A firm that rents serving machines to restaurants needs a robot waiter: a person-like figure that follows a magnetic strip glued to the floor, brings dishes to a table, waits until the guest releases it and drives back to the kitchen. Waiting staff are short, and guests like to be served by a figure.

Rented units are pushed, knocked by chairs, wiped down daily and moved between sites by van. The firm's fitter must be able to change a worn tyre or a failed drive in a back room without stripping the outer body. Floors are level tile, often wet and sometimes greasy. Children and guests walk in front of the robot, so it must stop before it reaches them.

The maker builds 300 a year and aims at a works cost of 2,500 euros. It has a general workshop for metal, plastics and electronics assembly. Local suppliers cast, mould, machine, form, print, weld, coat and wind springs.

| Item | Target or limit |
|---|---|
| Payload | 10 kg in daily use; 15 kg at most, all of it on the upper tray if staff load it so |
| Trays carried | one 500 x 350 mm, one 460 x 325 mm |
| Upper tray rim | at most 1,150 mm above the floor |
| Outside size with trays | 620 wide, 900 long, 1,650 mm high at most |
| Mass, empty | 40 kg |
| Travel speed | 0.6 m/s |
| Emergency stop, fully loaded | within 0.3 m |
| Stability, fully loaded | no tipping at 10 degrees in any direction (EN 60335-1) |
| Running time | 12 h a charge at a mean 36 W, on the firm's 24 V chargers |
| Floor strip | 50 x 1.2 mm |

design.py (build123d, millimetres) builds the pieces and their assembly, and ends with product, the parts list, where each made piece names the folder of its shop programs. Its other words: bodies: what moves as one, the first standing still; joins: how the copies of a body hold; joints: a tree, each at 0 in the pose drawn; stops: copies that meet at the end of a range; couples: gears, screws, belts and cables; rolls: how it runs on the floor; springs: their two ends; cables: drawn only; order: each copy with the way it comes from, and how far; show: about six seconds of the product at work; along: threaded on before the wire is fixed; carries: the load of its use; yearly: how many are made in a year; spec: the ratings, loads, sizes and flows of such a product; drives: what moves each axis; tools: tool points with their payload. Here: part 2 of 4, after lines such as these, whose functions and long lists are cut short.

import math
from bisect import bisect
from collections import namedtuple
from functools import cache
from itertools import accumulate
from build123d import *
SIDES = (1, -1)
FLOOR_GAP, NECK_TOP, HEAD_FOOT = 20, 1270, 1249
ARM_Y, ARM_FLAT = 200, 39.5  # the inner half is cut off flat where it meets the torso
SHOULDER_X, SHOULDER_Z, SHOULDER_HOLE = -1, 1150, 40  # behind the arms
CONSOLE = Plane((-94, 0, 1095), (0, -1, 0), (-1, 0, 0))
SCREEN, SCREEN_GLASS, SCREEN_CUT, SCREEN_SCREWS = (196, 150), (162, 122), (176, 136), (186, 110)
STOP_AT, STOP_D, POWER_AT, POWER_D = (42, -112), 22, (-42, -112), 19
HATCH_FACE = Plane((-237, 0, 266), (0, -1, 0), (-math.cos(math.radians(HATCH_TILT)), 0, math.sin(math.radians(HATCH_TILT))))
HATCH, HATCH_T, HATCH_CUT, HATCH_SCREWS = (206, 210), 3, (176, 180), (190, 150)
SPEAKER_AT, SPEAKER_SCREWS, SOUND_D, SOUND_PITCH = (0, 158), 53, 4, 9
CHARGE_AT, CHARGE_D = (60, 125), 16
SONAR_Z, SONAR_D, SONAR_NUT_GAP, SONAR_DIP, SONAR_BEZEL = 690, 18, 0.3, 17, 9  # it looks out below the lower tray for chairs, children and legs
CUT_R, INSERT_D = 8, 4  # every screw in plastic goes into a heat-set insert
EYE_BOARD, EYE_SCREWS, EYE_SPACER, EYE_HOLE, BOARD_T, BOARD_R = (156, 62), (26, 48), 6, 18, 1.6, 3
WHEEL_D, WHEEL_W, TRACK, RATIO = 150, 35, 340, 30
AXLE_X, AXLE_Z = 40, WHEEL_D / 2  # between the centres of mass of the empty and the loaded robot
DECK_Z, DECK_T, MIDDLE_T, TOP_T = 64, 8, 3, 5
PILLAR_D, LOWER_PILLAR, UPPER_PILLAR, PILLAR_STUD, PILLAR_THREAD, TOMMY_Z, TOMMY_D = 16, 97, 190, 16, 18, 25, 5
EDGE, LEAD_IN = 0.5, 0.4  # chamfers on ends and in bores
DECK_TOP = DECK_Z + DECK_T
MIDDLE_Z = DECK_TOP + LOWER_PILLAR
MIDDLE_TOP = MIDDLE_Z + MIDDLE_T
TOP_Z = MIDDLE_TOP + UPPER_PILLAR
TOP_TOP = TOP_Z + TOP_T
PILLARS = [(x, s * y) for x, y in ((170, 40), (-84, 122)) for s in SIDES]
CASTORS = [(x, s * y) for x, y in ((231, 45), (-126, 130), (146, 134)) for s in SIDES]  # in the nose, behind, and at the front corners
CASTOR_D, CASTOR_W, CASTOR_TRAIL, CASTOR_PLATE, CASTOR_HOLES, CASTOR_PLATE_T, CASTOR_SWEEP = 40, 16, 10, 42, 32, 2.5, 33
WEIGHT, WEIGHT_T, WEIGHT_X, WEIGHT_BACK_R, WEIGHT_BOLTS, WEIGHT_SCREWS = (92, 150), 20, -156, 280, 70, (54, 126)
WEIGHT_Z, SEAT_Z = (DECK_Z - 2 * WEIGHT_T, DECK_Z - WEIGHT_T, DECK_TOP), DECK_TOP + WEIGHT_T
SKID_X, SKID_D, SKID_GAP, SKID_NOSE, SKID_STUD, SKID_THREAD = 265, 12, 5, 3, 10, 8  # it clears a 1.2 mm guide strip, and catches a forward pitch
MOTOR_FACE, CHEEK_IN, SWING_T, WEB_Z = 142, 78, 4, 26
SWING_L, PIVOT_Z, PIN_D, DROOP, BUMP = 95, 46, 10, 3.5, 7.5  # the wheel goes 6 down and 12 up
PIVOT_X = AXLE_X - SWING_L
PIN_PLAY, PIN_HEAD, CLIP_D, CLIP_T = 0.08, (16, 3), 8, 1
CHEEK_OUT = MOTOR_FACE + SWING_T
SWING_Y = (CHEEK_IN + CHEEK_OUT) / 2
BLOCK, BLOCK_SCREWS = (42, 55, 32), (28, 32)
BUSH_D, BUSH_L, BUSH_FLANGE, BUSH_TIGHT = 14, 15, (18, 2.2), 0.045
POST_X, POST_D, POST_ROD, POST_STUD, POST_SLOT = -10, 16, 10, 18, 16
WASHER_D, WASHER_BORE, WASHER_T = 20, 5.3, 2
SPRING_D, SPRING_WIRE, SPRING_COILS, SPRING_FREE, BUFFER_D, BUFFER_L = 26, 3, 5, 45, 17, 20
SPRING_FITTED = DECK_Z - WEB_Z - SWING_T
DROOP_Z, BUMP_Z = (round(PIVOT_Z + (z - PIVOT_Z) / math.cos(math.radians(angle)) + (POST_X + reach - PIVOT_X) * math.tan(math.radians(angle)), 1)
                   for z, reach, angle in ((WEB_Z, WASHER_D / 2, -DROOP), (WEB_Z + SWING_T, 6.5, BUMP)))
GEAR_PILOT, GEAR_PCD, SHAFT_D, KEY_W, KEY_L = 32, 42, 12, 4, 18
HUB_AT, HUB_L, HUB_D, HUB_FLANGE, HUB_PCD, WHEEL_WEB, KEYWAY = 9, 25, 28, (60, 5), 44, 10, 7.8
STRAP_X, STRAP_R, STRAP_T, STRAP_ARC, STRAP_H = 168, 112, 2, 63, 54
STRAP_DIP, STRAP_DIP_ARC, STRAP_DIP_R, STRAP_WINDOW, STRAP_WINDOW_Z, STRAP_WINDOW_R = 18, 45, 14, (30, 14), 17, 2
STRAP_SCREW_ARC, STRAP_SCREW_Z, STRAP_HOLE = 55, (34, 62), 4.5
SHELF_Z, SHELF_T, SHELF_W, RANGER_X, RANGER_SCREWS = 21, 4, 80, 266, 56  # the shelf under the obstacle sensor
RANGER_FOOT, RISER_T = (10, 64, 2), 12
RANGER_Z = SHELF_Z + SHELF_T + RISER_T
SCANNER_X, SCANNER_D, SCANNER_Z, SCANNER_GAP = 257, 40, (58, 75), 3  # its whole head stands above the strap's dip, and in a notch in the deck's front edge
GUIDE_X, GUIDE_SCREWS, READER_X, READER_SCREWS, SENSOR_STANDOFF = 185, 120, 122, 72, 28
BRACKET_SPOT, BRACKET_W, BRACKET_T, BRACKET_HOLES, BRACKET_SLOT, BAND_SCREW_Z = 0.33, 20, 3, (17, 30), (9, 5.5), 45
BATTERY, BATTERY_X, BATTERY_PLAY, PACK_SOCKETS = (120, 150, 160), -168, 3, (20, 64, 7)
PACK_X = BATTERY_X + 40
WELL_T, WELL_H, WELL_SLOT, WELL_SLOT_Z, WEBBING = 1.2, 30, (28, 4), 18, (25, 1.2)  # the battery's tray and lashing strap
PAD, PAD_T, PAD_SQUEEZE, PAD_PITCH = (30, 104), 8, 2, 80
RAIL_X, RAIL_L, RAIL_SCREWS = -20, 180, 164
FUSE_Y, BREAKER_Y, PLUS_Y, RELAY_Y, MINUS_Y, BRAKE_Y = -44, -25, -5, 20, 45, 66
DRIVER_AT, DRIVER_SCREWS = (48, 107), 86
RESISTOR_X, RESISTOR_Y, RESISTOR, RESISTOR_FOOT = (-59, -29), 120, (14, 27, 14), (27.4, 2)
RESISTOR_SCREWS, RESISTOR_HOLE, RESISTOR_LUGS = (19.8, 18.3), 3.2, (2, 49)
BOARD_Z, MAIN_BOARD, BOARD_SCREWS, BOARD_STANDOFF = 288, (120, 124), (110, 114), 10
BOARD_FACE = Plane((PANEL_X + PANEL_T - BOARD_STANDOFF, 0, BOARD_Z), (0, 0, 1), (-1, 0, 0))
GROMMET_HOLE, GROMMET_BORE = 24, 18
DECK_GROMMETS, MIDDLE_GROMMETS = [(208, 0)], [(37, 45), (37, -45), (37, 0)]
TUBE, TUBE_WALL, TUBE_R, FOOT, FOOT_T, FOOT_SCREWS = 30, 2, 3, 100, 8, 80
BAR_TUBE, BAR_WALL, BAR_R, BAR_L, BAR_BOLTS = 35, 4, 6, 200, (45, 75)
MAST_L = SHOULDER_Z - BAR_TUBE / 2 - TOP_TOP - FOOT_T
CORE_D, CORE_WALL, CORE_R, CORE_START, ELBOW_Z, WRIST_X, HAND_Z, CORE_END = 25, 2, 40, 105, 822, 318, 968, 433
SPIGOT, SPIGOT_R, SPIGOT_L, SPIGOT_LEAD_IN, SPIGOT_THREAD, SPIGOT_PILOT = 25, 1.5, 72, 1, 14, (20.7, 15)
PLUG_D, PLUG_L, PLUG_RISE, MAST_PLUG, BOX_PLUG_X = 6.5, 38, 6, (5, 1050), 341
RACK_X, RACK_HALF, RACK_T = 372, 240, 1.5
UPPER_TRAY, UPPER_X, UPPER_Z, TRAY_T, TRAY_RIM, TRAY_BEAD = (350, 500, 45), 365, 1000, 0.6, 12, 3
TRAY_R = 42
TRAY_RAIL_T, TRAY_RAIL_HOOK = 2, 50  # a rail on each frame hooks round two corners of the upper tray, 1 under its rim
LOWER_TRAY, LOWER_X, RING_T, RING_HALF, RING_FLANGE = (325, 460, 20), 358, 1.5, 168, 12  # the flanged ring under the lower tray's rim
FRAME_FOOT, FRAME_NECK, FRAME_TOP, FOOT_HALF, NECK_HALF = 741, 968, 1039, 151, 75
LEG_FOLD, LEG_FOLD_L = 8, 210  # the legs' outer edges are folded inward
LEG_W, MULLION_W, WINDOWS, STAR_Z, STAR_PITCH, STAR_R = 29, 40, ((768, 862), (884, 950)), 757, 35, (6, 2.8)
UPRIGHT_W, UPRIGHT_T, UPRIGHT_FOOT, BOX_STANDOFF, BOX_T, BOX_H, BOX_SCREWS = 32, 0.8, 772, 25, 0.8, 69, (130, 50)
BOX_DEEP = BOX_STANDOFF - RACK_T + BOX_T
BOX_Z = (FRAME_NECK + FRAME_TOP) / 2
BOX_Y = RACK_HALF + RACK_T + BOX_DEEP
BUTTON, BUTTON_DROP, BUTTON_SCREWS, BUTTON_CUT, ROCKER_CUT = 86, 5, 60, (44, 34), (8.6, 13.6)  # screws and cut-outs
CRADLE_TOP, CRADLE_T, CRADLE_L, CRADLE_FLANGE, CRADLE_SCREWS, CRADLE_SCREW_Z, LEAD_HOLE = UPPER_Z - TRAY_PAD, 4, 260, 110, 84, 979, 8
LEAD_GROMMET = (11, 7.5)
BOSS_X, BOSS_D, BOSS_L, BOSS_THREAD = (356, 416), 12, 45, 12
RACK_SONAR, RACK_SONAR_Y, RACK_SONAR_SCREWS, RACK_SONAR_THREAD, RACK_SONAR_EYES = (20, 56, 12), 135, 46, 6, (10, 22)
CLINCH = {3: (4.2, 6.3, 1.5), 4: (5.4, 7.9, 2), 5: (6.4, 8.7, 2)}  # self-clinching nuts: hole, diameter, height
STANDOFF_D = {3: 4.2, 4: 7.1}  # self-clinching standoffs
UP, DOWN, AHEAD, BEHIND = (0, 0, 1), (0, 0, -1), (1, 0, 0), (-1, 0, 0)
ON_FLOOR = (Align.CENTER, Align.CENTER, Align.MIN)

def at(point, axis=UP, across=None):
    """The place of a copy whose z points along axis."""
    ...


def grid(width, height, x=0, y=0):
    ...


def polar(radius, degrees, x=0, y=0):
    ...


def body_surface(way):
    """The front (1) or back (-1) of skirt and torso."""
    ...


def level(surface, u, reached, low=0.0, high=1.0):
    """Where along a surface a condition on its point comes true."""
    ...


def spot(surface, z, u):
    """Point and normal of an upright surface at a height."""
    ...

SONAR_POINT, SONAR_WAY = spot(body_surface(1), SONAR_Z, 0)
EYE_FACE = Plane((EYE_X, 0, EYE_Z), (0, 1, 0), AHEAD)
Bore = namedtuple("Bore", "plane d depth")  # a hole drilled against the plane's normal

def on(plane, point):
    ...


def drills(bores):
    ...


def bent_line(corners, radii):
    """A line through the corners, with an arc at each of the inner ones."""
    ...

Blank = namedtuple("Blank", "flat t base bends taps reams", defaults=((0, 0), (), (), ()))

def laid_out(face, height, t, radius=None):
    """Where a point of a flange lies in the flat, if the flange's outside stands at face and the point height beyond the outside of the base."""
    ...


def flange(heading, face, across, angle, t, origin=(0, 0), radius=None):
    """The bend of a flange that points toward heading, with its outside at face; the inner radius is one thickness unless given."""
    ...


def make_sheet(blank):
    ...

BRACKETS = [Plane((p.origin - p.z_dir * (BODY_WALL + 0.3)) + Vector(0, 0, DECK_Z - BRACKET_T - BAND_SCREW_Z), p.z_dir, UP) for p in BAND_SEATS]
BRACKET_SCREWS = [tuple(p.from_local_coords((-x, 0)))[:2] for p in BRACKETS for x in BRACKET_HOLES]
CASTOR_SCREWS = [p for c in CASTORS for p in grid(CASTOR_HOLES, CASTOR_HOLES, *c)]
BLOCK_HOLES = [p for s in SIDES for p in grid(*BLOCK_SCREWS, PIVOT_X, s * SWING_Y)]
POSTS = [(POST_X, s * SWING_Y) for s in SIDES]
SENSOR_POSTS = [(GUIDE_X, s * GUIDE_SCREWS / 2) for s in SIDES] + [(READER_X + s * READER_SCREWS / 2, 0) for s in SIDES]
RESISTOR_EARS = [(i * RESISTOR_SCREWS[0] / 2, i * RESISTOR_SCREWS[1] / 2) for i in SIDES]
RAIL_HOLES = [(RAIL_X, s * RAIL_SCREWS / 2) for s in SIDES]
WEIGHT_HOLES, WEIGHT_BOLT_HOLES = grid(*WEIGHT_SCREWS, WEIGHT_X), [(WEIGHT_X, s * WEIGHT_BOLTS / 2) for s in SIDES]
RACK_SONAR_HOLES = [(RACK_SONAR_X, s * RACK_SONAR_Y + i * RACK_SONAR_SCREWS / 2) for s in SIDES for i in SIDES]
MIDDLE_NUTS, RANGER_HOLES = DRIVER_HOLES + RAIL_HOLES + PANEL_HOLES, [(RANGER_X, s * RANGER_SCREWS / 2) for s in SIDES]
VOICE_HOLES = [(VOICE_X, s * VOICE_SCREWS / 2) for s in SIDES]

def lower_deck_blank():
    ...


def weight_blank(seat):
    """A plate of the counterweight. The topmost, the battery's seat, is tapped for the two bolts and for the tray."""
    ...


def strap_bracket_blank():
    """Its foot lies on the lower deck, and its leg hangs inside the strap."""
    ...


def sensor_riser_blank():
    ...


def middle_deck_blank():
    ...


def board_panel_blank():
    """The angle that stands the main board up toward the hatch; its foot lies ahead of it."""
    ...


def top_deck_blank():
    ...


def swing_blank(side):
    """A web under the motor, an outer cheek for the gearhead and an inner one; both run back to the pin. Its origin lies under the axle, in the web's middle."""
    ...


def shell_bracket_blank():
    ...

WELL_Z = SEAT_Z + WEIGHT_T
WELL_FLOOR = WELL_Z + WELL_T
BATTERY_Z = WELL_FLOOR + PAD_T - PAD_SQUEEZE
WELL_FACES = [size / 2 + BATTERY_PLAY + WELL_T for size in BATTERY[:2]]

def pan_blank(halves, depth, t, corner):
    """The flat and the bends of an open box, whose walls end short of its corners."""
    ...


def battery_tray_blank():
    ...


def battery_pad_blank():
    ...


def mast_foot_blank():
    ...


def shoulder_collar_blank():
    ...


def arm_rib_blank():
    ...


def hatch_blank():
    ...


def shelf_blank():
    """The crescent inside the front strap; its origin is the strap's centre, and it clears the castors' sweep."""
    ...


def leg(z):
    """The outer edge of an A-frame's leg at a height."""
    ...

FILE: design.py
def side_frame_blank():
    t, lean = RACK_T, math.degrees(math.atan2(FOOT_HALF - NECK_HALF, FRAME_NECK - FRAME_FOOT))
    folds = [((i * (FOOT_HALF + NECK_HALF) / 2, (FRAME_FOOT + FRAME_NECK) / 2), 90 - i * (90 - lean)) for i in SIDES]
    with BuildSketch() as star:
        Polygon(*[polar(STAR_R[k % 2], 90 + 36 * k) for k in range(10)], align=None)
        fillet([v for v in star.vertices() if math.hypot(v.X, v.Y) > STAR_R[1] + 1], 0.5)
    with BuildSketch() as s:
        edge = [(FOOT_HALF, FRAME_FOOT), (NECK_HALF, FRAME_NECK), (NECK_HALF, FRAME_TOP)]
        Polygon(*edge, *[(-x, z) for x, z in reversed(edge)], align=None)
        fillet(s.vertices(), 4)
        with Locations([Location(middle, heading) for middle, heading in folds]):
            Rectangle(4 * t + 2, LEG_FOLD_L + 4, mode=Mode.SUBTRACT)  # bend reliefs
            RectangleRounded(2 * laid_out(0, LEG_FOLD, t), LEG_FOLD_L, 1)
        for i in SIDES:
            for low, high in WINDOWS:
                corners = [(MULLION_W / 2, low), (leg(low) - LEG_W, low), (leg(high) - LEG_W, high), (MULLION_W / 2, high)]
                with BuildSketch(mode=Mode.SUBTRACT) as window:
                    Polygon(*[(i * x, z) for x, z in corners][::i], align=None)
                    fillet(window.vertices(), 7)
        with Locations([(i * (leg(z) - LEG_W / 2), z) for i in SIDES for z in range(STAR_Z, WINDOWS[1][1], STAR_PITCH)]):
            add(star.sketch, mode=Mode.SUBTRACT)
        with Locations((0, CRADLE_SCREW_Z)):
            Circle(LEAD_GROMMET[0] / 2, mode=Mode.SUBTRACT)
            with GridLocations(CRADLE_SCREWS, 0, 2, 1):
                Circle(2.25, mode=Mode.SUBTRACT)
    bends = [flange(heading, 0, (-LEG_FOLD_L / 2, LEG_FOLD_L / 2), -90, t, middle) for middle, heading in folds]
    return Blank(s.sketch, t, (0, WINDOWS[1][0]), bends, (), [(*p, STANDOFF_D[3]) for p in grid(*BOX_SCREWS, 0, BOX_Z)])


def upright_blank():
    t, length = UPRIGHT_T, FRAME_NECK - UPRIGHT_FOOT
    with BuildSketch() as s:
        Rectangle(2 * laid_out(UPRIGHT_W / 2, BOX_DEEP, t), length, align=(Align.CENTER, Align.MIN))
        Circle(UPRIGHT_W / 2 - 2 * t - 0.5)
    return Blank(s.sketch, t, (0, length / 2), [flange(h, UPRIGHT_W / 2, (-length / 2, length / 2), 90, t, (0, length / 2)) for h in (0, 180)])


def box_blank(button):
    flat, bends = pan_blank((NECK_HALF, BOX_H / 2), BOX_DEEP, BOX_T, 2 * BOX_T + 0.6)
    with BuildSketch() as s:
        add(flat)
        with GridLocations(*BOX_SCREWS, 2, 2):
            Circle(1.7, mode=Mode.SUBTRACT)
        if button:  # 86 mm wall-box plate, screws 60 apart
            with Locations((0, -BUTTON_DROP)):
                RectangleRounded(*BUTTON_CUT, 3, mode=Mode.SUBTRACT)
                with GridLocations(BUTTON_SCREWS, 0, 2, 1):
                    Circle(1.7, mode=Mode.SUBTRACT)
            with Locations((-laid_out(NECK_HALF, BOX_DEEP / 2, BOX_T), 0)):
                Rectangle(*ROCKER_CUT, mode=Mode.SUBTRACT)
    return Blank(s.sketch, BOX_T, (0, 24), bends)


PAD_SPOTS = grid(CRADLE_L - 30, 2 * ARM_Y - 10, UPPER_X - RACK_X)


def cradle_blank():
    t, half = CRADLE_T, CRADLE_FLANGE / 2
    screws = laid_out(RACK_HALF, CRADLE_TOP - CRADLE_SCREW_Z, t)
    with BuildSketch() as s:
        with Locations((UPPER_X - RACK_X, 0)):
            RectangleRounded(CRADLE_L, 2 * (RACK_HALF - 2 * t - 1), 25)
            RectangleRounded(CRADLE_L - 50, 2 * ARM_Y - 60, 25, mode=Mode.SUBTRACT)
        for i in SIDES:
            with Locations((0, i * laid_out(RACK_HALF, CRADLE_TOP - FRAME_NECK - 25, t))):
                RectangleRounded(CRADLE_FLANGE, 50, 3)
        with Locations([(x - RACK_X, i * ARM_Y) for x in BOSS_X for i in SIDES]):
            Circle(3.5, mode=Mode.SUBTRACT)
    return Blank(s.sketch, t, (0, ARM_Y), [flange(90 * i, RACK_HALF, (-half, half), -90, t) for i in SIDES], (),
                 [(*p, CLINCH[4][0]) for p in grid(CRADLE_SCREWS, 2 * screws)] + [(0, -screws, LEAD_GROMMET[0] + 0.2)] + [(x - RACK_X, y, 3.4) for x, y in RACK_SONAR_HOLES])


def tray_ring_blank():
    """The seat of the lower tray, flanged down in front and behind."""
    t, spans = RING_T, {0: RACK_HALF - 12, 180: RACK_HALF - 30}
    with BuildSketch() as s:
        Rectangle(2 * (RING_HALF - 2 * t - 0.5), 2 * RACK_HALF)
        fillet(s.vertices().group_by(Axis.X)[0], 26)
        fillet(s.vertices().group_by(Axis.X)[-1], 8)
        for heading, half in spans.items():
            with Locations(polar(laid_out(RING_HALF, RING_FLANGE, t) - 15, heading)):
                RectangleRounded(30, 2 * half, 3)
        RectangleRounded(LOWER_TRAY[0] - 2 * TRAY_RIM + 2, LOWER_TRAY[1] - 2 * TRAY_RIM + 2, TRAY_R - TRAY_RIM + 1, mode=Mode.SUBTRACT)
    return Blank(s.sketch, t, (0, RACK_HALF - 4), [flange(heading, RING_HALF, (-half, half), -90, t) for heading, half in spans.items()])


def tray_rail_blank():
    """One end of a ring under the upper tray's rim; its origin is the tray's middle."""
    length, width, _ = UPPER_TRAY
    with BuildSketch() as s:
        RectangleRounded(length, width, TRAY_R)
        RectangleRounded(length - 2 * TRAY_RIM + 2, width - 2 * TRAY_RIM + 2, TRAY_R - TRAY_RIM + 1, mode=Mode.SUBTRACT)
        with Locations((0, width / 2)):
            Rectangle(2 * length, 2 * TRAY_RAIL_HOOK, mode=Mode.INTERSECT)
        fillet(s.vertices().group_by(Axis.Y)[0], 4)
    return Blank(s.sketch, TRAY_RAIL_T, (0, (width - TRAY_RIM) / 2))


def make_lower_deck():
    return make_sheet(lower_deck_blank())


def make_counterweight():
    return make_sheet(weight_blank(False))


def make_battery_seat():
    return make_sheet(weight_blank(True))


def make_strap_bracket():
    return make_sheet(strap_bracket_blank())


def make_sensor_riser():
    return make_sheet(sensor_riser_blank())


def make_middle_deck():
    return make_sheet(middle_deck_blank())


def make_top_deck():
    return make_sheet(top_deck_blank())


def make_left_swing_bracket():
    return make_sheet(swing_blank(1))


def make_right_swing_bracket():
    return make_sheet(swing_blank(-1))


def make_shell_bracket():
    return make_sheet(shell_bracket_blank())


def make_board_panel():
    return make_sheet(board_panel_blank())


def make_battery_tray():
    return make_sheet(battery_tray_blank())


def make_battery_pad():
    return make_sheet(battery_pad_blank())


def make_mast_foot():
    return make_sheet(mast_foot_blank())


def make_shoulder_collar():
    return make_sheet(shoulder_collar_blank())


def make_arm_rib():
    return make_sheet(arm_rib_blank())


def make_hatch():
    return make_sheet(hatch_blank())


def make_sensor_shelf():
    return make_sheet(shelf_blank())


def make_side_frame():
    return make_sheet(side_frame_blank())


def make_upright():
    return make_sheet(upright_blank())


def make_button_box():
    return make_sheet(box_blank(True))


def make_side_box():
    return make_sheet(box_blank(False))


def make_cradle():
    return make_sheet(cradle_blank())


def make_tray_ring():
    return make_sheet(tray_ring_blank())


def make_tray_rail():
    return make_sheet(tray_rail_blank())


def make_front_strap():
    with BuildPart() as p:
        for low, height, arc, mode in ((0, STRAP_H, STRAP_ARC, Mode.ADD), (STRAP_H - STRAP_DIP, STRAP_DIP, STRAP_DIP_ARC, Mode.SUBTRACT)):
            with BuildSketch(Plane.XZ.rotated((0, 0, -arc))):
                with Locations((STRAP_R - STRAP_T / 2, low + height / 2)):
                    Rectangle(STRAP_T, height)
            revolve(axis=Axis.Z, revolution_arc=2 * arc, mode=mode)
        fillet(p.edges().filter_by(GeomType.LINE).filter_by_position(Axis.Z, STRAP_H - STRAP_DIP, STRAP_H - STRAP_DIP), STRAP_DIP_R)
        with BuildSketch(Plane.YZ):
            with Locations((0, STRAP_WINDOW_Z)):
                RectangleRounded(*STRAP_WINDOW, STRAP_WINDOW_R)
        extrude(amount=STRAP_R + 1, mode=Mode.SUBTRACT)
        with Locations([at((*polar(STRAP_R, s * STRAP_SCREW_ARC), z - FLOOR_GAP), (*polar(1, s * STRAP_SCREW_ARC), 0)) for s in SIDES for z in STRAP_SCREW_Z]):
            Hole(STRAP_HOLE / 2, 2 * STRAP_T)
    return p.part


# ---------------------------------------------------------------- turned, milled, sawn and bent pieces
def make_turned(outline, bores=(), lead_in=0):
    """A piece turned about z. outline: (diameter, z) from its foot to its top; bores: (diameter, from, to); lead_in chamfers the first bore."""
    with BuildPart() as p:
        with BuildSketch(Plane.XZ):
            Polygon((0, outline[0][1]), *[(d / 2, z) for d, z in outline], (0, outline[-1][1]), align=None)
        revolve(axis=Axis.Z)
        for d, low, high in bores:
            with Locations((0, 0, low)):
                Cylinder(d / 2, high - low, align=ON_FLOOR, mode=Mode.SUBTRACT)
        if lead_in:
            chamfer(p.edges().filter_by(GeomType.CIRCLE).filter_by(lambda e: abs(2 * e.radius - bores[0][0]) < 0.001), lead_in)
    return p.part


def barrel(d, low, high, edges=(EDGE, EDGE)):
    """One diameter of an outline, with a chamfer at either end."""
    return ([(d - 2 * edges[0], low)] * bool(edges[0]) + [(d, low + edges[0]), (d, high - edges[1])] + [(d - 2 * edges[1], high)] * bool(edges[1]))


PITCH, RELIEF_D, RELIEF_W, TAP_DRILL, DRILLED_DEEPER = {3: 0.5, 4: 0.7, 5: 0.8, 6: 1, 8: 1.25}, {6: 4.6, 8: 6.2}, 2, {3: 2.5, 4: 3.3, 5: 4.2, 6: 5, 8: 6.8}, 4


def stud(thread, low, length):
    """A threaded end above a shoulder, with its relief."""
    return [(RELIEF_D[thread], low), (RELIEF_D[thread], low + RELIEF_W)] + barrel(thread, low + RELIEF_W, low + length, (0, 1))


def tapped(thread, face, depth, way):
    """The bores of a blind tapped hole that goes from face toward way."""
    return [(d, *sorted((face, face + way * length))) for d, length in ((thread, depth), (TAP_DRILL[thread], depth + DRILLED_DEEPER))]


def make_lower_pillar():
    return make_turned(barrel(PILLAR_D, 0, LOWER_PILLAR), tapped(8, 0, PILLAR_THREAD, 1) + tapped(8, LOWER_PILLAR, PILLAR_THREAD, -1))


UPPER_PILLAR_OUTLINE = barrel(PILLAR_D, 0, UPPER_PILLAR) + stud(8, UPPER_PILLAR, PILLAR_STUD)


def make_upper_pillar():
    with BuildPart() as p:
        add(make_turned(UPPER_PILLAR_OUTLINE, tapped(8, 0, PILLAR_THREAD, 1)))
        with Locations((0, 0, UPPER_PILLAR - TOMMY_Z)):
            Cylinder(TOMMY_D / 2, PILLAR_D + 2, rotation=(0, 90, 0), mode=Mode.SUBTRACT)  # for a tommy bar
    return p.part


POST_L, POST_SHOULDER, POST_THREAD = DECK_Z - DROOP_Z, BUMP_Z + BUFFER_L - DROOP_Z, 12
POST_OUTLINE = barrel(POST_ROD, 0, POST_SHOULDER, (EDGE, 0)) + barrel(POST_D, POST_SHOULDER, POST_L, (0, EDGE)) + stud(6, POST_L, POST_STUD)


def make_spring_post():
    return make_turned(POST_OUTLINE, tapped(5, 0, POST_THREAD, 1))


PIN_GRIP = CHEEK_OUT - CHEEK_IN + 0.4
PIN_GROOVE, PIN_L, PIN_SHANK = 1.3, PIN_GRIP + 4, PIN_D - PIN_PLAY  # groove for a DIN 6799 clip
PIN_OUTLINE = (barrel(PIN_HEAD[0], -PIN_HEAD[1], 0, (EDGE, 0)) + barrel(PIN_SHANK, 0, PIN_GRIP, (0, 0)) + barrel(CLIP_D, PIN_GRIP, PIN_GRIP + PIN_GROOVE, (0, 0))
               + barrel(PIN_SHANK, PIN_GRIP + PIN_GROOVE, PIN_L, (0, 0.8)))
BUSH_OUTLINE = barrel(BUSH_FLANGE[0], -BUSH_FLANGE[1], 0, (0, 0)) + barrel(BUSH_D + BUSH_TIGHT, 0, BUSH_L, (0, EDGE))
HUB_OUTLINE = barrel(HUB_FLANGE[0], 0, HUB_FLANGE[1]) + barrel(HUB_D - 0.05, HUB_FLANGE[1], HUB_L, (0, 1))
HUB_HOLES = [polar(HUB_PCD / 2, 45 + 90 * k) for k in range(4)]
SKID_L = SHELF_Z - SKID_GAP


def make_pivot_pin():
    return make_turned(PIN_OUTLINE)


def make_bush():
    return make_turned(BUSH_OUTLINE, [(PIN_D, -BUSH_FLANGE[1], BUSH_L)], LEAD_IN)


def make_hub():
    with BuildPart() as p:
        add(make_turned(HUB_OUTLINE, [(SHAFT_D, 0, HUB_L)], LEAD_IN))  # 12 H7
        Box(KEYWAY, KEY_W, HUB_L, align=(Align.MIN, Align.CENTER, Align.MIN), mode=Mode.SUBTRACT)  # DIN 6885 keyway
        with Locations(HUB_HOLES):
            Hole(2.5)  # M5
    return p.part


def make_skid():
    return make_turned(barrel(SKID_D, 0, SKID_L, (SKID_NOSE, EDGE)), tapped(5, SKID_L, SKID_THREAD, -1))


def make_hand_boss():
    return make_turned(barrel(BOSS_D, 0, BOSS_L), tapped(6, BOSS_L, BOSS_THREAD, -1))


BLOCK_Z, BLOCK_HOLE = DECK_Z - BLOCK[2], 5.5


def make_pivot_block():
    with BuildPart() as p:
        Box(*BLOCK, align=ON_FLOOR)
        with Locations(at((0, 0, PIVOT_Z - BLOCK_Z), (0, 1, 0))):
            Hole(BUSH_D / 2)
        chamfer(p.edges().filter_by(GeomType.CIRCLE), LEAD_IN)
        with GridLocations(*BLOCK_SCREWS, 2, 2):
            Hole(BLOCK_HOLE / 2)
    return p.part


def make_square_tube(size, wall, radius, length):
    with BuildPart() as p:
        with BuildSketch():
            RectangleRounded(size, size, radius)
            RectangleRounded(size - 2 * wall, size - 2 * wall, radius - wall, mode=Mode.SUBTRACT)
        extrude(amount=length)
    return p.part


def make_mast():
    return make_square_tube(TUBE, TUBE_WALL, TUBE_R, MAST_L)


BAR_HOLES, BOLT_HOLE = [s * y for s in SIDES for y in BAR_BOLTS], 9


def make_shoulder_bar():
    with BuildPart() as p:
        add(make_square_tube(BAR_TUBE, BAR_WALL, BAR_R, BAR_L))
        with Locations([at((-BAR_TUBE / 2, 0, BAR_L / 2 + y), BEHIND) for y in BAR_HOLES]):
            Hole(BOLT_HOLE / 2, 2 * BAR_WALL)
    return p.part


SPIGOT_Y = CORE_START - SPIGOT_L


def make_arm_spigot():
    """The solid root of an arm core, which two bolts draw against the rear wall of the shoulder bar."""
    with BuildPart() as p:
        with BuildSketch():
            RectangleRounded(SPIGOT, SPIGOT, SPIGOT_R)
        extrude(amount=SPIGOT_L)
        with Locations((0, 0, SPIGOT_L)):
            Cylinder(SPIGOT_PILOT[0] / 2, SPIGOT_PILOT[1], align=ON_FLOOR)  # in the tube's bore; it backs the weld
        chamfer(p.edges().group_by(Axis.Z)[0] + p.edges().group_by(Axis.Z)[-1], SPIGOT_LEAD_IN)
        with Locations([at((-SPIGOT / 2, 0, y - SPIGOT_Y), BEHIND) for y in BAR_BOLTS]):
            Hole(4, SPIGOT_THREAD)  # M8
            Hole(TAP_DRILL[8] / 2, SPIGOT_THREAD + DRILLED_DEEPER)
    return p.part


def core_corners(side):
    return [(SHOULDER_X, side * CORE_START, SHOULDER_Z), (SHOULDER_X, side * ARM_Y, SHOULDER_Z), (SHOULDER_X, side * ARM_Y, ELBOW_Z),
            (WRIST_X, side * ARM_Y, HAND_Z), (CORE_END, side * ARM_Y, HAND_Z)]


def core_bores(side):
    return [Bore(Plane((x, side * ARM_Y, HAND_Z + CORE_D / 2)), BOSS_D + 0.1, CORE_D + 5) for x in BOSS_X]


def make_arm_core(side):
    path = bent_line(core_corners(side), [CORE_R] * 3)
    with BuildPart() as p:
        with BuildSketch(Plane(path @ 0, UP, (0, side, 0))):
            Circle(CORE_D / 2)
            Circle(CORE_D / 2 - CORE_WALL, mode=Mode.SUBTRACT)
        sweep(path=path)
        add(drills(core_bores(side)), mode=Mode.SUBTRACT)
    return p.part


def make_left_arm_core():
    return make_arm_core(1)


def make_right_arm_core():
    return make_arm_core(-1)


def make_ring(outer, bore, height):
    return make_turned(barrel(outer, 0, height, (0, 0)), [(bore, 0, height)])


def make_spring():
    return make_ring(SPRING_D, SPRING_D - 2 * SPRING_WIRE, SPRING_FITTED)


def make_board(size, screws):
    with BuildPart() as p:
        with BuildSketch():
            RectangleRounded(*size, BOARD_R)
            with GridLocations(*screws, 2, 2):
                Circle(1.6, mode=Mode.SUBTRACT)
        extrude(amount=BOARD_T)
    return p.part


def make_main_board():
    return make_board(MAIN_BOARD, BOARD_SCREWS)


def make_eye_board():
    return make_board(EYE_BOARD, EYE_SCREWS)


# ---------------------------------------------------------------- bought parts
HEADS = {"ISO4762": {4: (7, 4), 5: (8.5, 5), 6: (10, 6), 8: (13, 8)}, "ISO7380": {3: (5.7, 1.65), 4: (7.6, 2.2), 5: (9.5, 2.75), 6: (10.5, 3.3), 8: (14, 4.4)},
         "ISO7045": {3: (5.6, 2.4)}}
# The screws of the base, the drives and the shoulders are set with medium thread locker
SCREWS = {"Castor screw": "ISO7380 M4x10", "Block screw": "ISO4762 M5x40", "Post screw": "ISO7380 M5x12", "Bracket screw": "ISO7380 M5x10",
          "Lower pillar screw": "ISO4762 M8x20", "Upper pillar screw": "ISO4762 M8x20", "Guide screw": "ISO4762 M4x30", "Reader screw": "ISO4762 M4x25",
          "Motor screw": "ISO4762 M4x12", "Gearhead screw": "ISO7380 M5x12", "Wheel screw": "ISO4762 M5x16", "Shaft screw": "ISO4762 M5x12", "Rail screw": "ISO7380 M4x6",
          "Driver screw": "ISO7380 M4x8", "Board screw": "ISO7380 M3x6", "Panel screw": "ISO7380 M4x8", "Mast screw": "ISO4762 M8x16",
          "Voice screw": "ISO7380 M4x10", "Speaker screw": "ISO7380 M3x8", "Band screw": "ISO7380 M5x10", "Shoulder bolt": "ISO4762 M8x16",
          "Screen screw": "ISO7380 M3x10", "Hatch screw": "ISO7380 M3x8", "Eye screw": "ISO7380 M3x5", "Neck screw": "ISO7380 M3x8",
          "Visor screw": "ISO7380 M3x6", "Hand bolt": "ISO7380 M6x12", "Cradle screw": "ISO7380 M4x8", "Box screw": "ISO7045 M3x8",
          "Button screw": "ISO7045 M3x6", "Strap screw": "ISO7380 M4x8", "Ranger screw": "ISO7380 M3x20", "Weight screw": "ISO7380 M6x12", "Cleat screw": "ISO7380 M4x12",
          "Weight bolt": "ISO7380 M8x80", "Strap bracket screw": "ISO7380 M4x12", "Rack sensor screw": "ISO7380 M3x8", "Resistor screw": "ISO7045 M3x8"}


@cache
def make_screw(name):
    kind, size = SCREWS[name].split()
    d, length = (float(v) for v in size.lstrip("M").split("x"))
    head, height = HEADS[kind][d]
    crown = [(head, 0.9 * height), (0.9 * head, height)] if kind == "ISO4762" else [(head, 0.2 * height), (0.85 * head, 0.55 * height), (0.5 * head, height)]
    with BuildPart() as p:
        add(make_turned([(d - 1, -length), (d, 0.5 - length), (d, 0), (head, 0)] + crown))
        with BuildSketch(Plane.XY.offset(height)):
            RegularPolygon(0.2 * head, 6)
        extrude(amount=-height / 2, mode=Mode.SUBTRACT)
    return p.part


def make_nut(thread, flats, height, collar=0):
    with BuildPart() as p:
        with BuildSketch():
            RegularPolygon(flats / 2, 6, major_radius=False)
        extrude(amount=height)
        if collar:
            Cylinder(0.45 * flats, height + collar, align=ON_FLOOR)
        Hole(thread / 2)
    return p.part


def make_clinch_nut(thread):
    shank, d, height = CLINCH[thread]
    return make_turned([(shank, -0.9), (shank, 0), (d, 0), (d, height)], [(thread, -0.9, height)])


def make_insert(length, d=INSERT_D, thread=3):
    return make_turned([(d, -length), (d, 0)], [(thread, -length, 0)])


SPACER_STUD, SPACER_THREAD = 6, 4.5


def make_eye_spacer():
    with BuildPart() as p:
        add(make_nut(3, 5.5, EYE_SPACER))
        add(make_turned(barrel(3, -SPACER_STUD, EYE_SPACER - SPACER_THREAD, (EDGE, 0))))
    return p.part


def make_lead_plug():
    """Plug and socket, mated, in a stick-on clip; they lie along x."""
    with BuildPart() as p:
        Box(12, 12, 1.5, align=ON_FLOOR)
        Box(8, PLUG_D + 2, PLUG_RISE + 1, align=ON_FLOOR)
        with Locations(at((0, 0, PLUG_RISE), AHEAD)):
            Cylinder(PLUG_D / 2, PLUG_L)
    return p.part


def make_clip():
    with BuildPart() as p:
        with BuildSketch():
            Circle(8)
            Circle(CLIP_D / 2, mode=Mode.SUBTRACT)
            Rectangle(10, 6.8, align=(Align.MIN, Align.CENTER), mode=Mode.SUBTRACT)
        extrude(amount=CLIP_T)
    return p.part


def make_grommet(t, neck=GROMMET_HOLE, bore=GROMMET_BORE):
    lip = neck + 3
    return make_turned(barrel(lip, -1.5, 0, (1, 0)) + barrel(neck, 0, t, (0, 0)) + barrel(lip, t, t + 1.5, (0, 1)), [(bore, -1.5, t + 1.5)])


GEAR_SCREWS = [polar(GEAR_PCD / 2 + 2, 45 + 90 * k) for k in range(4)]
BEARING_Z, GEAR_L, MOTOR_L, MOTOR_D, MOTOR_FLANGE, SOCKET_Z = (-4, -18), 52, 59, 57, 5, -99
MOTOR_SCREWS = grid(47.14, 47.14)  # NEMA 23 flange


def make_gear_case():
    with BuildPart() as p:
        with BuildSketch(Plane.XY.offset(-GEAR_L)):
            RectangleRounded(MOTOR_D, MOTOR_D, 4)
            Circle(23, mode=Mode.SUBTRACT)
            with Locations(MOTOR_SCREWS):
                Circle(2, mode=Mode.SUBTRACT)
        extrude(amount=8)
        add(make_turned(barrel(56, -GEAR_L, 0) + barrel(GEAR_PILOT, 0, 3, (0, 0.5)), [(15.1, -20, 3), (24, -18, 1), (44, -47, -20), (38.2, -GEAR_L, -47)]))
        with Locations(GEAR_SCREWS):
            Hole(2.5, 10)
    return p.part


def make_gear_output():
    with BuildPart() as p:
        end = HUB_AT + HUB_L - 0.5
        add(make_turned(barrel(42, -34, -20.1) + barrel(15, -20.1, HUB_AT, (0, 0)) + barrel(SHAFT_D - 0.02, HUB_AT, end, (0, 0.5)), [(5, end - 14, end)]))
        with Locations((SHAFT_D / 2 - 2.5 + KEY_W / 2, 0, HUB_AT + HUB_L / 2)):
            Box(KEY_W, KEY_W, KEY_L, mode=Mode.SUBTRACT)
    return p.part


def make_motor_stator():
    with BuildPart() as p:
        with BuildSketch(Plane.XY.offset(-GEAR_L)):
            RectangleRounded(MOTOR_D, MOTOR_D, 4)
            Circle(15, mode=Mode.SUBTRACT)
            with Locations(MOTOR_SCREWS):
                Circle(2.25, mode=Mode.SUBTRACT)
        extrude(amount=-MOTOR_FLANGE)
        add(make_turned(barrel(MOTOR_D - 1, -GEAR_L - MOTOR_L, -GEAR_L, (2, 0)) + barrel(38.1, -GEAR_L, 1.6 - GEAR_L, (0, 0.4)), [(8.1, -109, -50), (28, -103, -59)]))
        with Locations(at((25, 0, SOCKET_Z), AHEAD)):
            Box(18, 10, 9, align=ON_FLOOR)  # socket for the phase and Hall leads
    return p.part


def make_motor_rotor():
    with BuildPart() as p:
        add(make_turned(barrel(8, -108, -102.9, (0.5, 0)) + barrel(27, -102.9, -59.1) + barrel(8, -59.1, -36, (0, 0.5))))
        with Locations((4, 0, -42)):
            Box(2, 8, 14, mode=Mode.SUBTRACT)  # flat for the pinion
    return p.part


def make_sun_pinion():
    with BuildPart() as p:
        add(make_turned(barrel(14, -48, -34.5), [(8.04, -48, -35.5)]))
        with Locations((4, 0, -41.5)):
            Box(1.96, 7, 13)
    return p.part


def make_block(*size):
    with BuildPart() as p:
        Box(*size)
    return p.part


WHEEL_AT = TRACK / 2 - MOTOR_FACE


def make_wheel():
    web = HUB_AT + HUB_FLANGE[1]
    with BuildPart() as p:
        add(make_turned(barrel(WHEEL_D - 30, WHEEL_AT - WHEEL_W / 2, WHEEL_AT + WHEEL_W / 2), [(HUB_D, 0, 50), (110, 0, web), (110, web + WHEEL_WEB, 50)]))
        with PolarLocations(HUB_PCD / 2, 4, 45):
            Hole(2.75)
        with PolarLocations(43, 8):
            Hole(9)
    return p.part


def make_tyre():
    with BuildPart() as p:
        with Locations((0, 0, WHEEL_AT)):
            Cylinder(WHEEL_D / 2, WHEEL_W)
        fillet(p.edges().filter_by(GeomType.CIRCLE), 7)
        Hole(WHEEL_D / 2 - 15)
    return p.part


def make_castor_plate():
    with BuildPart() as p:
        with BuildSketch(Plane.XY.offset(DECK_Z)):
            RectangleRounded(CASTOR_PLATE, CASTOR_PLATE, 5)
            with GridLocations(CASTOR_HOLES, CASTOR_HOLES, 2, 2):
                Circle(2.25, mode=Mode.SUBTRACT)
        extrude(amount=-CASTOR_PLATE_T)
        add(make_turned(barrel(15, 50, 52, (0.5, 0)) + barrel(10, 52, DECK_Z - 1, (0, 0))))
    return p.part

def make_castor_fork():
    with BuildPart() as p:
        with BuildSketch(Plane.XZ):
            Polygon((11, 54), (-11, 54), *[(x - CASTOR_TRAIL, CASTOR_D / 2 + z) for x, z in ((-7, -1), (-2, -7), (6, -5))], align=None)
        extrude(amount=CASTOR_W / 2 + 3.5, both=True)
        Box(80, CASTOR_W + 2, 120, mode=Mode.SUBTRACT)
        add(make_turned(barrel(32, 52.05, DECK_Z - CASTOR_PLATE_T - 0.05, (0, 2)), [(10.1, 48, DECK_Z)]))
        with Locations(at((-CASTOR_TRAIL, 0, CASTOR_D / 2), (0, 1, 0))):
            Cylinder(3, CASTOR_W + 8)
    return p.part


def make_castor_wheel():
    half = CASTOR_W / 2
    return make_turned(barrel(14, -half - 0.9, -half, (0, 0)) + barrel(CASTOR_D, -half, half, (2, 2)) + barrel(14, half, half + 0.9, (0, 0)), [(6.1, -half - 1, half + 1)])


def make_case(size, holes=(), d=4.5, radius=3):
    """A plain bought case with screw holes through it."""
    with BuildPart() as p:
        with BuildSketch():
            RectangleRounded(size[0], size[1], radius)
            if holes:
                with Locations(holes):
                    Circle(d / 2, mode=Mode.SUBTRACT)
        extrude(amount=size[2])
    return p.part


def make_module(plate, case, holes, d=4.5):
    """A bought case on a plate with two ears."""
    with BuildPart() as p:
        add(make_case(plate, holes, d))
        add(make_case(case, radius=1.5))
    return p.part


def make_battery():
    with BuildPart() as p:
        Box(*BATTERY, align=ON_FLOOR)
        fillet(p.edges(), 4)
        with Locations((PACK_X - BATTERY_X, 0, BATTERY[2])):
            Box(*PACK_SOCKETS, align=ON_FLOOR)  # keyed sockets
        with Locations((-35, 0, BATTERY[2])):
            Box(36, 90, 50, mode=Mode.SUBTRACT)  # sunk handle
            Box(10, 90, 6, align=(Align.CENTER, Align.CENTER, Align.MAX))
    return p.part


def make_battery_strap():
    """Webbing over the battery, with a cam buckle on top and a loop through the slot in either wall of the tray."""
    (width, t), top, slot = WEBBING, BATTERY_Z + BATTERY[2] - WELL_Z, WELL_SLOT_Z + WELL_SLOT[1] / 2
    with BuildPart() as p:
        with BuildSketch(Plane.YZ) as s:
            with Locations((0, slot - t)):
                Rectangle(BATTERY[1] + 2 * t, top - slot + 2 * t, align=(Align.CENTER, Align.MIN))
                fillet(s.vertices().group_by(Axis.Y)[-1], 4 + t)
                Rectangle(2 * (WELL_FACES[1] + t), WELL_H - slot + 2 * t, align=(Align.CENTER, Align.MIN))
            RectangleRounded(BATTERY[1], 2 * top, 4, mode=Mode.SUBTRACT)
            with Locations([(i * (WELL_FACES[1] - WELL_T / 2), (slot + WELL_H) / 2) for i in SIDES]):
                Rectangle(WELL_T, WELL_H - slot, mode=Mode.SUBTRACT)
        extrude(amount=width / 2, both=True)
        with Locations((0, 45, top)):
            Box(width + 6, 40, 11, align=ON_FLOOR)
    return p.part


def make_obstacle_sensor():
    low, high = (z - RANGER_Z for z in SCANNER_Z)
    with BuildPart() as p:
        add(make_module(RANGER_FOOT, (18, 40, low), [(0, s * RANGER_SCREWS / 2) for s in SIDES], 3.4))
        with Locations((SCANNER_X - RANGER_X, 0, low)):
            Cylinder(SCANNER_D / 2, high - low, align=ON_FLOOR)
        fillet(p.edges().group_by(Axis.Z)[-1], 2)
    return p.part


def make_driver():
    with BuildPart() as p:
        add(make_module((96, 60, 3), (74, 56, 22), [(i * DRIVER_SCREWS / 2, 0) for i in SIDES]))
        with Locations((0, 20, 22), (0, -20, 22)):
            Box(66, 10, 8, align=ON_FLOOR)  # plug-in terminal strips
    return p.part


def make_brake_resistor():
    """A wire-wound resistor in an aluminium case with two ears; its solder lugs point along y."""
    with BuildPart() as p:
        Box(*RESISTOR, align=ON_FLOOR)
        chamfer(p.edges().filter_by(Axis.Y).group_by(Axis.Z)[-1], 3)
        with BuildSketch():
            with Locations(RESISTOR_EARS):
                Rectangle(RESISTOR_FOOT[0] - RESISTOR_SCREWS[0], RESISTOR[1] - RESISTOR_SCREWS[1])
                Circle(RESISTOR_HOLE / 2, mode=Mode.SUBTRACT)
        extrude(amount=RESISTOR_FOOT[1])
        with Locations(at((0, 0, RESISTOR[2] / 2), (0, 1, 0))):
            Cylinder(RESISTOR_LUGS[0] / 2, RESISTOR_LUGS[1])
    return p.part


def make_rail():
    with BuildPart() as p:  # EN 60715 top-hat rail 35 x 7.5
        with BuildSketch(Plane.XZ):
            half = [(13.5, 0), (13.5, 6.5), (17.5, 6.5), (17.5, 7.5), (12.5, 7.5), (12.5, 1)]
            Polygon(*half, *[(-x, z) for x, z in reversed(half)], align=None)
        extrude(amount=RAIL_L / 2, both=True)
        with GridLocations(0, RAIL_SCREWS, 1, 2):
            Hole(2.25)
    return p.part


RAIL_SHOULDER = 50


def make_rail_module(width, height):
    with BuildPart() as p:
        with BuildSketch(Plane.XZ):
            half = [(17.5, 7.5), (17.5, 6.5), (16.8, 6.5), (17.8, 3), (39, 3), (39, RAIL_SHOULDER), (22, RAIL_SHOULDER), (22, height)]
            Polygon(*half, *[(-x, z) for x, z in reversed(half)], align=None)
        extrude(amount=width / 2, both=True)
    return p.part


def make_panel_part(d, bezel, knob, depth):
    """A round switch or socket that a nut holds in a panel; z = 0 is the panel's face."""
    return make_turned(barrel(d - 4, -depth, -14, (1, 0)) + barrel(d, -14, 0, (0.5, 0)) + barrel(bezel, 0, 2, (0, 1)) + knob)


def make_sonar():
    """Its bezel is a wedge, so that it looks downward out of the sloping skirt and its whole cone passes under the rack."""
    with BuildPart() as p:
        add(make_turned(barrel(SONAR_D - 4, -24, -14, (1, 0)) + barrel(SONAR_D, -14, 0, (0.5, 0)) + barrel(SONAR_D + 4, 0, 2 * SONAR_BEZEL, (0, 0))))
        split(bisect_by=Plane.XY.offset(SONAR_BEZEL).rotated((math.degrees(math.asin(SONAR_WAY.Z)) + SONAR_DIP, 0, 0)), keep=Keep.BOTTOM)
    return p.part


def make_rack_sensor():
    """It hangs from z = 0. Sender and receiver look along x, and two keyed sockets lie in its back."""
    (depth, width, height), (eye, pitch) = RACK_SONAR, RACK_SONAR_EYES
    with BuildPart() as p:
        with BuildSketch():
            RectangleRounded(depth, width, 3)
        extrude(amount=-height)
        with GridLocations(0, RACK_SONAR_SCREWS, 1, 2):
            Hole(1.5, RACK_SONAR_THREAD)
        for way, d in ((1, eye), (-1, PLUG_D)):
            with Locations([at((way * depth / 2, i * pitch / 2, -height / 2), (way, 0, 0)) for i in SIDES]):
                Hole(d / 2, 0.5)
    return p.part


def make_stop_button():
    return make_panel_part(STOP_D, 28, barrel(18, 2, 12, (0, 0)) + [(38, 12), (38, 18), (32, 22), (14, 24)], 40)


def make_screen():
    with BuildPart() as p:
        add(make_case((*SCREEN, 6), grid(*SCREEN_SCREWS), 3.2, 12))
        with BuildSketch():
            RectangleRounded(SCREEN_CUT[0] - 1, SCREEN_CUT[1] - 1, CUT_R)
        extrude(amount=-32)
        with Locations((0, 0, 5.5)):
            Box(SCREEN_GLASS[0] + 2, SCREEN_GLASS[1] + 2, 3, mode=Mode.SUBTRACT)
    return p.part


def make_speaker():
    with BuildPart() as p:
        add(make_case((66, 66, 4), radius=6))
        add(make_turned([(58, 4), (34, 16), (40, 16), (40, 30)]))
        Cone(27, 10, 12, align=ON_FLOOR, mode=Mode.SUBTRACT)
        with GridLocations(SPEAKER_SCREWS, SPEAKER_SCREWS, 2, 2):
            Hole(1.5, 4)
    return p.part


def make_button():
    with BuildPart() as p:
        Box(BUTTON, BUTTON, 11, align=ON_FLOOR)
        chamfer(p.edges().group_by(Axis.Z)[-1], 1.5)
        with BuildSketch():
            RectangleRounded(BUTTON_CUT[0] - 1, BUTTON_CUT[1] - 1, 3)
        extrude(amount=-12)
        with GridLocations(BUTTON_SCREWS, 0, 2, 1):
            Hole(1.5, 7)
        with Locations((0, 6, 11)):
            Hole(15, 1)
    return p.part


def make_rocker():
    with BuildPart() as p:
        Box(10.5, 15, 1.5, align=ON_FLOOR)
        with BuildSketch(Plane.YZ):
            Polygon((-5.5, 1), (5.5, 1), (5.5, 4), (-5.5, 2), align=None)
        extrude(amount=3.5, both=True)
        Box(ROCKER_CUT[0] - 0.1, ROCKER_CUT[1] - 0.1, 12, align=(Align.CENTER, Align.CENTER, Align.MAX))
        with Locations((0, 0, -BOX_T - 1.05)):
            Box(4, ROCKER_CUT[1] + 0.8, 2)  # latches
    return p.part


def make_tray(length, width, depth):
    """A deep-drawn catering tray with a rolled rim."""
    with BuildPart() as p:
        for inset, mode in ((0, Mode.ADD), (TRAY_T, Mode.SUBTRACT)):
            with BuildPart(mode=mode) as pan:
                with BuildSketch(Plane.XY.offset(depth)):
                    RectangleRounded(length - 2 * (TRAY_RIM + inset), width - 2 * (TRAY_RIM + inset), TRAY_R - TRAY_RIM - inset)
                extrude(amount=inset - depth, taper=14)
                fillet(pan.edges().group_by(Axis.Z)[0], 8 - inset)
        with BuildSketch(Plane.XY.offset(depth)):
            RectangleRounded(length - TRAY_BEAD, width - TRAY_BEAD, TRAY_R - TRAY_BEAD / 2)
            RectangleRounded(length - 2 * TRAY_RIM - TRAY_T, width - 2 * TRAY_RIM - TRAY_T, TRAY_R - TRAY_RIM - TRAY_T / 2, mode=Mode.SUBTRACT)
        extrude(amount=-TRAY_T)
        with BuildPart() as bead:
            with BuildSketch(Plane.XY.offset(depth)):
                RectangleRounded(length, width, TRAY_R)
                RectangleRounded(length - 2 * TRAY_BEAD, width - 2 * TRAY_BEAD, TRAY_R - TRAY_BEAD, mode=Mode.SUBTRACT)
            extrude(amount=-TRAY_BEAD)
            fillet(bead.edges().filter_by(Plane.XY), 1.2)
    return p.part


def make_cable_tie():
    with BuildPart() as p:
        with BuildSketch():
            RectangleRounded(TUBE + 2, TUBE + 26, 4)
            RectangleRounded(TUBE, TUBE + 24, 3, mode=Mode.SUBTRACT)
        extrude(amount=4.8)
    return p.part


SCARF_KNOT, SCARF_KNOT_R = (*polar(74, 56), 1250), 14
# Tails of the scarf: height, place round the chest, half width, how far it stands off
SCARF_TAILS = ([(1218, 0.42, 12, 10), (1198, 0.34, 16, 9), (1176, 0.32, 4, 8)],
               [(1216, 0.56, 13, 14), (1180, 0.53, 18, 18), (1135, 0.50, 22, 24), (1095, 0.48, 26, 30), (1062, 0.46, 10, 26)])


def make_scarf():
    folds = [(0, 0), (0.1, 5), (0.25, 7), (0.38, 4.5), (0.55, 9), (0.7, 5), (0.88, 7), (1, 0.5)]
    bands = []
    for angle in range(56, 417, 20):
        u = ((angle + 90) % 180 - 90) / 90
        way = 1 if math.cos(math.radians(angle)) > 0 else -1
        chest = body_surface(way)
        low = chest(level(chest, way * u, lambda p: math.hypot(p.X, p.Y) < 74, 0.8), way * u)
        out = Vector(low.X, low.Y).normalized()
        high, low = out * 55.9 + Vector(0, 0, 1267.5), low + (out + Vector(UP)) * 0.4
        proud = (out * (high.Z - low.Z) + Vector(0, 0, 15)).normalized()
        points = [high + (low - high) * share + proud * depth for share, depth in folds]
        tuck = high - Vector(0, 0, 5)
        bands.append(Wire([Edge.make_spline(points), Edge.make_line(points[-1], tuck), Edge.make_line(tuck, high)]))
    with BuildPart() as p:
        with Locations(SCARF_KNOT):
            Sphere(SCARF_KNOT_R)
        add([Solid.make_loft(bands[:10]), Solid.make_loft(bands[9:])])
        for tail in SCARF_TAILS:
            with BuildSketch(Plane(SCARF_KNOT, z_dir=(*polar(-1, 56), 1))):
                Ellipse(5, 4)
            for (point, way), half, off in [(spot(body_surface(1), z, u), half, off) for z, u, half, off in tail]:
                across = Vector(UP).cross(way).normalized()
                with BuildSketch(Plane(point + way * off, across, across.cross(way))):
                    Ellipse(half, min(half - 0.5, off / 2.5))
            loft()
    return p.part


def make_dish(foot, rim, height, wall):
    with BuildPart() as p:
        with BuildSketch(Plane.XZ):
            belly = foot + 0.8 * (rim - foot)
            Polygon((0, 0), (foot, 0), (belly, height / 2), (rim, height), (rim - wall, height), (belly - wall, height / 2 + wall / 2), (foot - wall / 2, wall), (0, wall), align=None)
        revolve(axis=Axis.Z)
    return p.part


def make_plate(length, width, radius):
    with BuildPart() as p:
        for low, inset, mode in ((0, 0, Mode.ADD), (4, 6, Mode.SUBTRACT)):
            for z, less in ((low, 25 + inset / 2), (23, inset)):
                with BuildSketch(Plane.XY.offset(z)):
                    RectangleRounded(length - 2 * less, width - 2 * less, max(radius - less, 5))
            loft(mode=mode)
    return p.part


# ---------------------------------------------------------------- places
MOTORS = [at((AXLE_X, s * MOTOR_FACE, AXLE_Z), (0, s, 0), UP) for s in SIDES]
FRAMES = [at((RACK_X, s * RACK_HALF, 0), (0, s, 0), (-s, 0, 0)) for s in SIDES]
BOXES = [at((RACK_X, s * BOX_Y, BOX_Z), (0, -s, 0), (s, 0, 0)) for s in SIDES]
BUTTON_AT = at((RACK_X, -BOX_Y, BOX_Z - BUTTON_DROP), (0, -1, 0), AHEAD)
STRAP_SEATS = [Plane((*polar(STRAP_R, s * STRAP_SCREW_ARC, STRAP_X), z), UP, (*polar(1, s * STRAP_SCREW_ARC), 0)) for s in SIDES for z in STRAP_SCREW_Z]
PANEL_PARTS = [on(CONSOLE, STOP_AT), on(CONSOLE, POWER_AT), on(HATCH_FACE, CHARGE_AT)]
SPEAKER_FACE = on(HATCH_FACE, SPEAKER_AT)
SENSOR_TOP = DECK_TOP - SENSOR_STANDOFF
PLUGS = [Plane((MAST_PLUG[0], -TUBE / 2, MAST_PLUG[1]), UP, (0, -1, 0)), Plane((BOX_PLUG_X, -RACK_HALF - RACK_T, CRADLE_SCREW_Z), BEHIND, (0, -1, 0)),
         Plane((-TUBE / 2, 0, MAST_PLUG[1]), UP, BEHIND)]
CRADLE_SEATS = [f * Pos(i * CRADLE_SCREWS / 2, CRADLE_SCREW_Z) for f in FRAMES for i in SIDES]
SCREEN_SEATS, HATCH_SEATS, EYE_SEATS, BOARD_SEATS = ([on(plane, p) for p in grid(*pitch)] for plane, pitch in (
    (CONSOLE, SCREEN_SCREWS), (HATCH_FACE, HATCH_SCREWS), (EYE_FACE, EYE_SCREWS), (BOARD_FACE, BOARD_SCREWS)))
LOWER_Z = FRAME_FOOT + RING_T + TRAY_BEAD - LOWER_TRAY[2]
HANDS = [(x, s * ARM_Y) for s in SIDES for x in BOSS_X]
FLIP = Rot(180, 0, 0)


def placed(part, places):
    return [place * part for place in places]


def screws(name, points, z, axis=UP):
    return placed(make_screw(name), [at((*p, z), axis) for p in points])


def seated(name, planes, lift=0):
    return placed(make_screw(name), [p.offset(lift).location for p in planes])


def standing(part, points, z):
    return placed(part, [Pos(*p, z) for p in points])


if __name__ == "__main__":
    assembly = Compound(children=[
        Pos(0, 0, DECK_Z) * make_lower_deck(),  # Lower deck-1
        Pos(0, 0, MIDDLE_Z) * make_middle_deck(),  # Middle deck-1
        Pos(0, 0, TOP_Z) * make_top_deck(),  # Top deck-1
        *standing(make_lower_pillar(), PILLARS, DECK_TOP),  # Lower pillar
        *placed(make_upper_pillar(), [Pos(*p, TOP_Z) * FLIP for p in PILLARS]),  # Upper pillar
        *screws("Lower pillar screw", PILLARS, DECK_Z, DOWN),  # Lower pillar screw
        *screws("Upper pillar screw", PILLARS, TOP_TOP),  # Upper pillar screw
        *standing(make_castor_plate(), CASTORS, 0),  # Castor plate
        *standing(make_castor_fork(), CASTORS, 0),  # Castor fork
        *placed(make_castor_wheel(), [at((x - CASTOR_TRAIL, y, CASTOR_D / 2), (0, 1, 0)) for x, y in CASTORS]),  # Castor wheel
        *screws("Castor screw", CASTOR_SCREWS, DECK_Z - CASTOR_PLATE_T, DOWN),  # Castor screw
        *placed(make_shell_bracket(), [p.location for p in BRACKETS]),  # Shell bracket
        *screws("Bracket screw", BRACKET_SCREWS, DECK_Z - BRACKET_T, DOWN),  # Bracket screw
        *placed(make_clinch_nut(5), [p * at((-BRACKET_T, 0, BAND_SCREW_Z + BRACKET_T - DECK_Z), BEHIND) for p in (q.location for q in BRACKETS)]),  # Bracket nut
        *standing(make_pivot_block(), [(PIVOT_X, s * SWING_Y) for s in SIDES], BLOCK_Z),  # Pivot block
        *placed(make_bush(), [at((PIVOT_X, s * SWING_Y + i * BLOCK[1] / 2, PIVOT_Z), (0, -i, 0)) for s in SIDES for i in SIDES]),  # Bush
        *screws("Block screw", BLOCK_HOLES, BLOCK_Z, DOWN),  # Block screw
        Pos(AXLE_X, SWING_Y, WEB_Z) * make_left_swing_bracket(),  # Left swing bracket-1
        Pos(AXLE_X, -SWING_Y, WEB_Z) * make_right_swing_bracket(),  # Right swing bracket-1
        *placed(make_pivot_pin(), [at((PIVOT_X, s * CHEEK_OUT, PIVOT_Z), (0, -s, 0)) for s in SIDES]),  # Pivot pin
        *placed(make_clip(), [at((PIVOT_X, s * (CHEEK_OUT - PIN_GRIP - 0.15), PIVOT_Z), (0, -s, 0), BEHIND) for s in SIDES]),  # Pin clip
        *standing(make_spring_post(), POSTS, DROOP_Z),  # Spring post
        *standing(make_ring(WASHER_D, WASHER_BORE, WASHER_T), POSTS, DROOP_Z - WASHER_T),  # Post washer
        *screws("Post screw", POSTS, DROOP_Z - WASHER_T, DOWN),  # Post screw
        *standing(make_nut(6, 10, 5.2, 1.8), POSTS, DECK_TOP),  # Post nut
        *standing(make_spring(), POSTS, WEB_Z + SWING_T),  # Spring
        *standing(make_ring(BUFFER_D, POST_ROD - 0.2, BUFFER_L), POSTS, BUMP_Z),  # Bump stop
        *placed(make_gear_case(), MOTORS),  # Gear case
        *placed(make_gear_output(), MOTORS),  # Gear output
        *placed(make_ring(24, 15.04, 5), [m * Pos(0, 0, z) for m in MOTORS for z in BEARING_Z]),  # Output bearing
        *placed(make_sun_pinion(), MOTORS),  # Sun pinion
        *placed(make_screw("Motor screw"), [m * Pos(*p, -GEAR_L - MOTOR_FLANGE) * FLIP for m in MOTORS for p in MOTOR_SCREWS]),  # Motor screw
        *placed(make_motor_stator(), MOTORS),  # Motor stator
        *placed(make_motor_rotor(), MOTORS),  # Motor rotor
        *placed(make_screw("Gearhead screw"), [m * Pos(*p, SWING_T) for m in MOTORS for p in GEAR_SCREWS]),  # Gearhead screw
        *placed(make_block(KEY_W, KEY_W, KEY_L), [m * Pos(SHAFT_D / 2 - 2.5 + KEY_W / 2, 0, HUB_AT + HUB_L / 2) for m in MOTORS]),  # Key
        *placed(make_hub(), [m * Pos(0, 0, HUB_AT) for m in MOTORS]),  # Hub
        *placed(make_ring(WASHER_D, WASHER_BORE, WASHER_T), [m * Pos(0, 0, HUB_AT + HUB_L) for m in MOTORS]),  # Shaft washer
        *placed(make_screw("Shaft screw"), [m * Pos(0, 0, HUB_AT + HUB_L + WASHER_T) for m in MOTORS]),  # Shaft screw
        *placed(make_wheel(), MOTORS),  # Wheel
        *placed(make_tyre(), MOTORS),  # Tyre
        *placed(make_screw("Wheel screw"), [m * Pos(*p, HUB_AT + HUB_FLANGE[1] + WHEEL_WEB) for m in MOTORS for p in HUB_HOLES]),  # Wheel screw
        *placed(make_ring(STANDOFF_D[4], 4, SENSOR_STANDOFF), [at((*p, DECK_TOP), DOWN) for p in SENSOR_POSTS]),  # Sensor spacer
        Pos(GUIDE_X, 0, SENSOR_TOP - 20) * make_case((22, 176, 20), [(0, s * GUIDE_SCREWS / 2) for s in SIDES]),  # Guide sensor-1
        Pos(READER_X, 0, SENSOR_TOP - 15) * make_case((90, 60, 15), [(s * READER_SCREWS / 2, 0) for s in SIDES]),  # Tag reader-1
        *screws("Guide screw", SENSOR_POSTS[:2], SENSOR_TOP - 20, DOWN),  # Guide screw
        *screws("Reader screw", SENSOR_POSTS[2:], SENSOR_TOP - 15, DOWN),  # Reader screw
        *standing(make_grommet(DECK_T), DECK_GROMMETS, DECK_Z),  # Deck grommet
        *standing(make_grommet(MIDDLE_T), MIDDLE_GROMMETS, MIDDLE_Z),  # Grommet
        *placed(make_clinch_nut(4), [at((*p, MIDDLE_Z), DOWN) for p in MIDDLE_NUTS] + [at((*p, TOP_Z), DOWN) for p in VOICE_HOLES]),  # Deck nut
        *placed(make_counterweight(), [Pos(WEIGHT_X, 0, z) for z in WEIGHT_Z]),  # Counterweight
        Pos(WEIGHT_X, 0, SEAT_Z) * make_battery_seat(),  # Battery seat-1
        *screws("Weight bolt", WEIGHT_BOLT_HOLES, WEIGHT_Z[0], DOWN),  # Weight bolt
        Pos(BATTERY_X, 0, WELL_Z) * make_battery_tray(),  # Battery tray-1
        *screws("Weight screw", WEIGHT_HOLES, WELL_FLOOR),  # Weight screw
        *standing(make_battery_pad(), [(BATTERY_X + i * PAD_PITCH / 2, 0) for i in SIDES], WELL_FLOOR),  # Battery pad
        Pos(BATTERY_X, 0, BATTERY_Z) * make_battery(),  # Battery-1
        Pos(BATTERY_X, 0, WELL_Z) * make_battery_strap(),  # Battery strap-1
        Pos(RAIL_X, 0, MIDDLE_TOP) * make_rail(),  # Rail-1
        *screws("Rail screw", RAIL_HOLES, MIDDLE_TOP + 1),  # Rail screw
        Pos(RAIL_X, FUSE_Y, MIDDLE_TOP) * make_rail_module(18, 66),  # Fuse holder-1
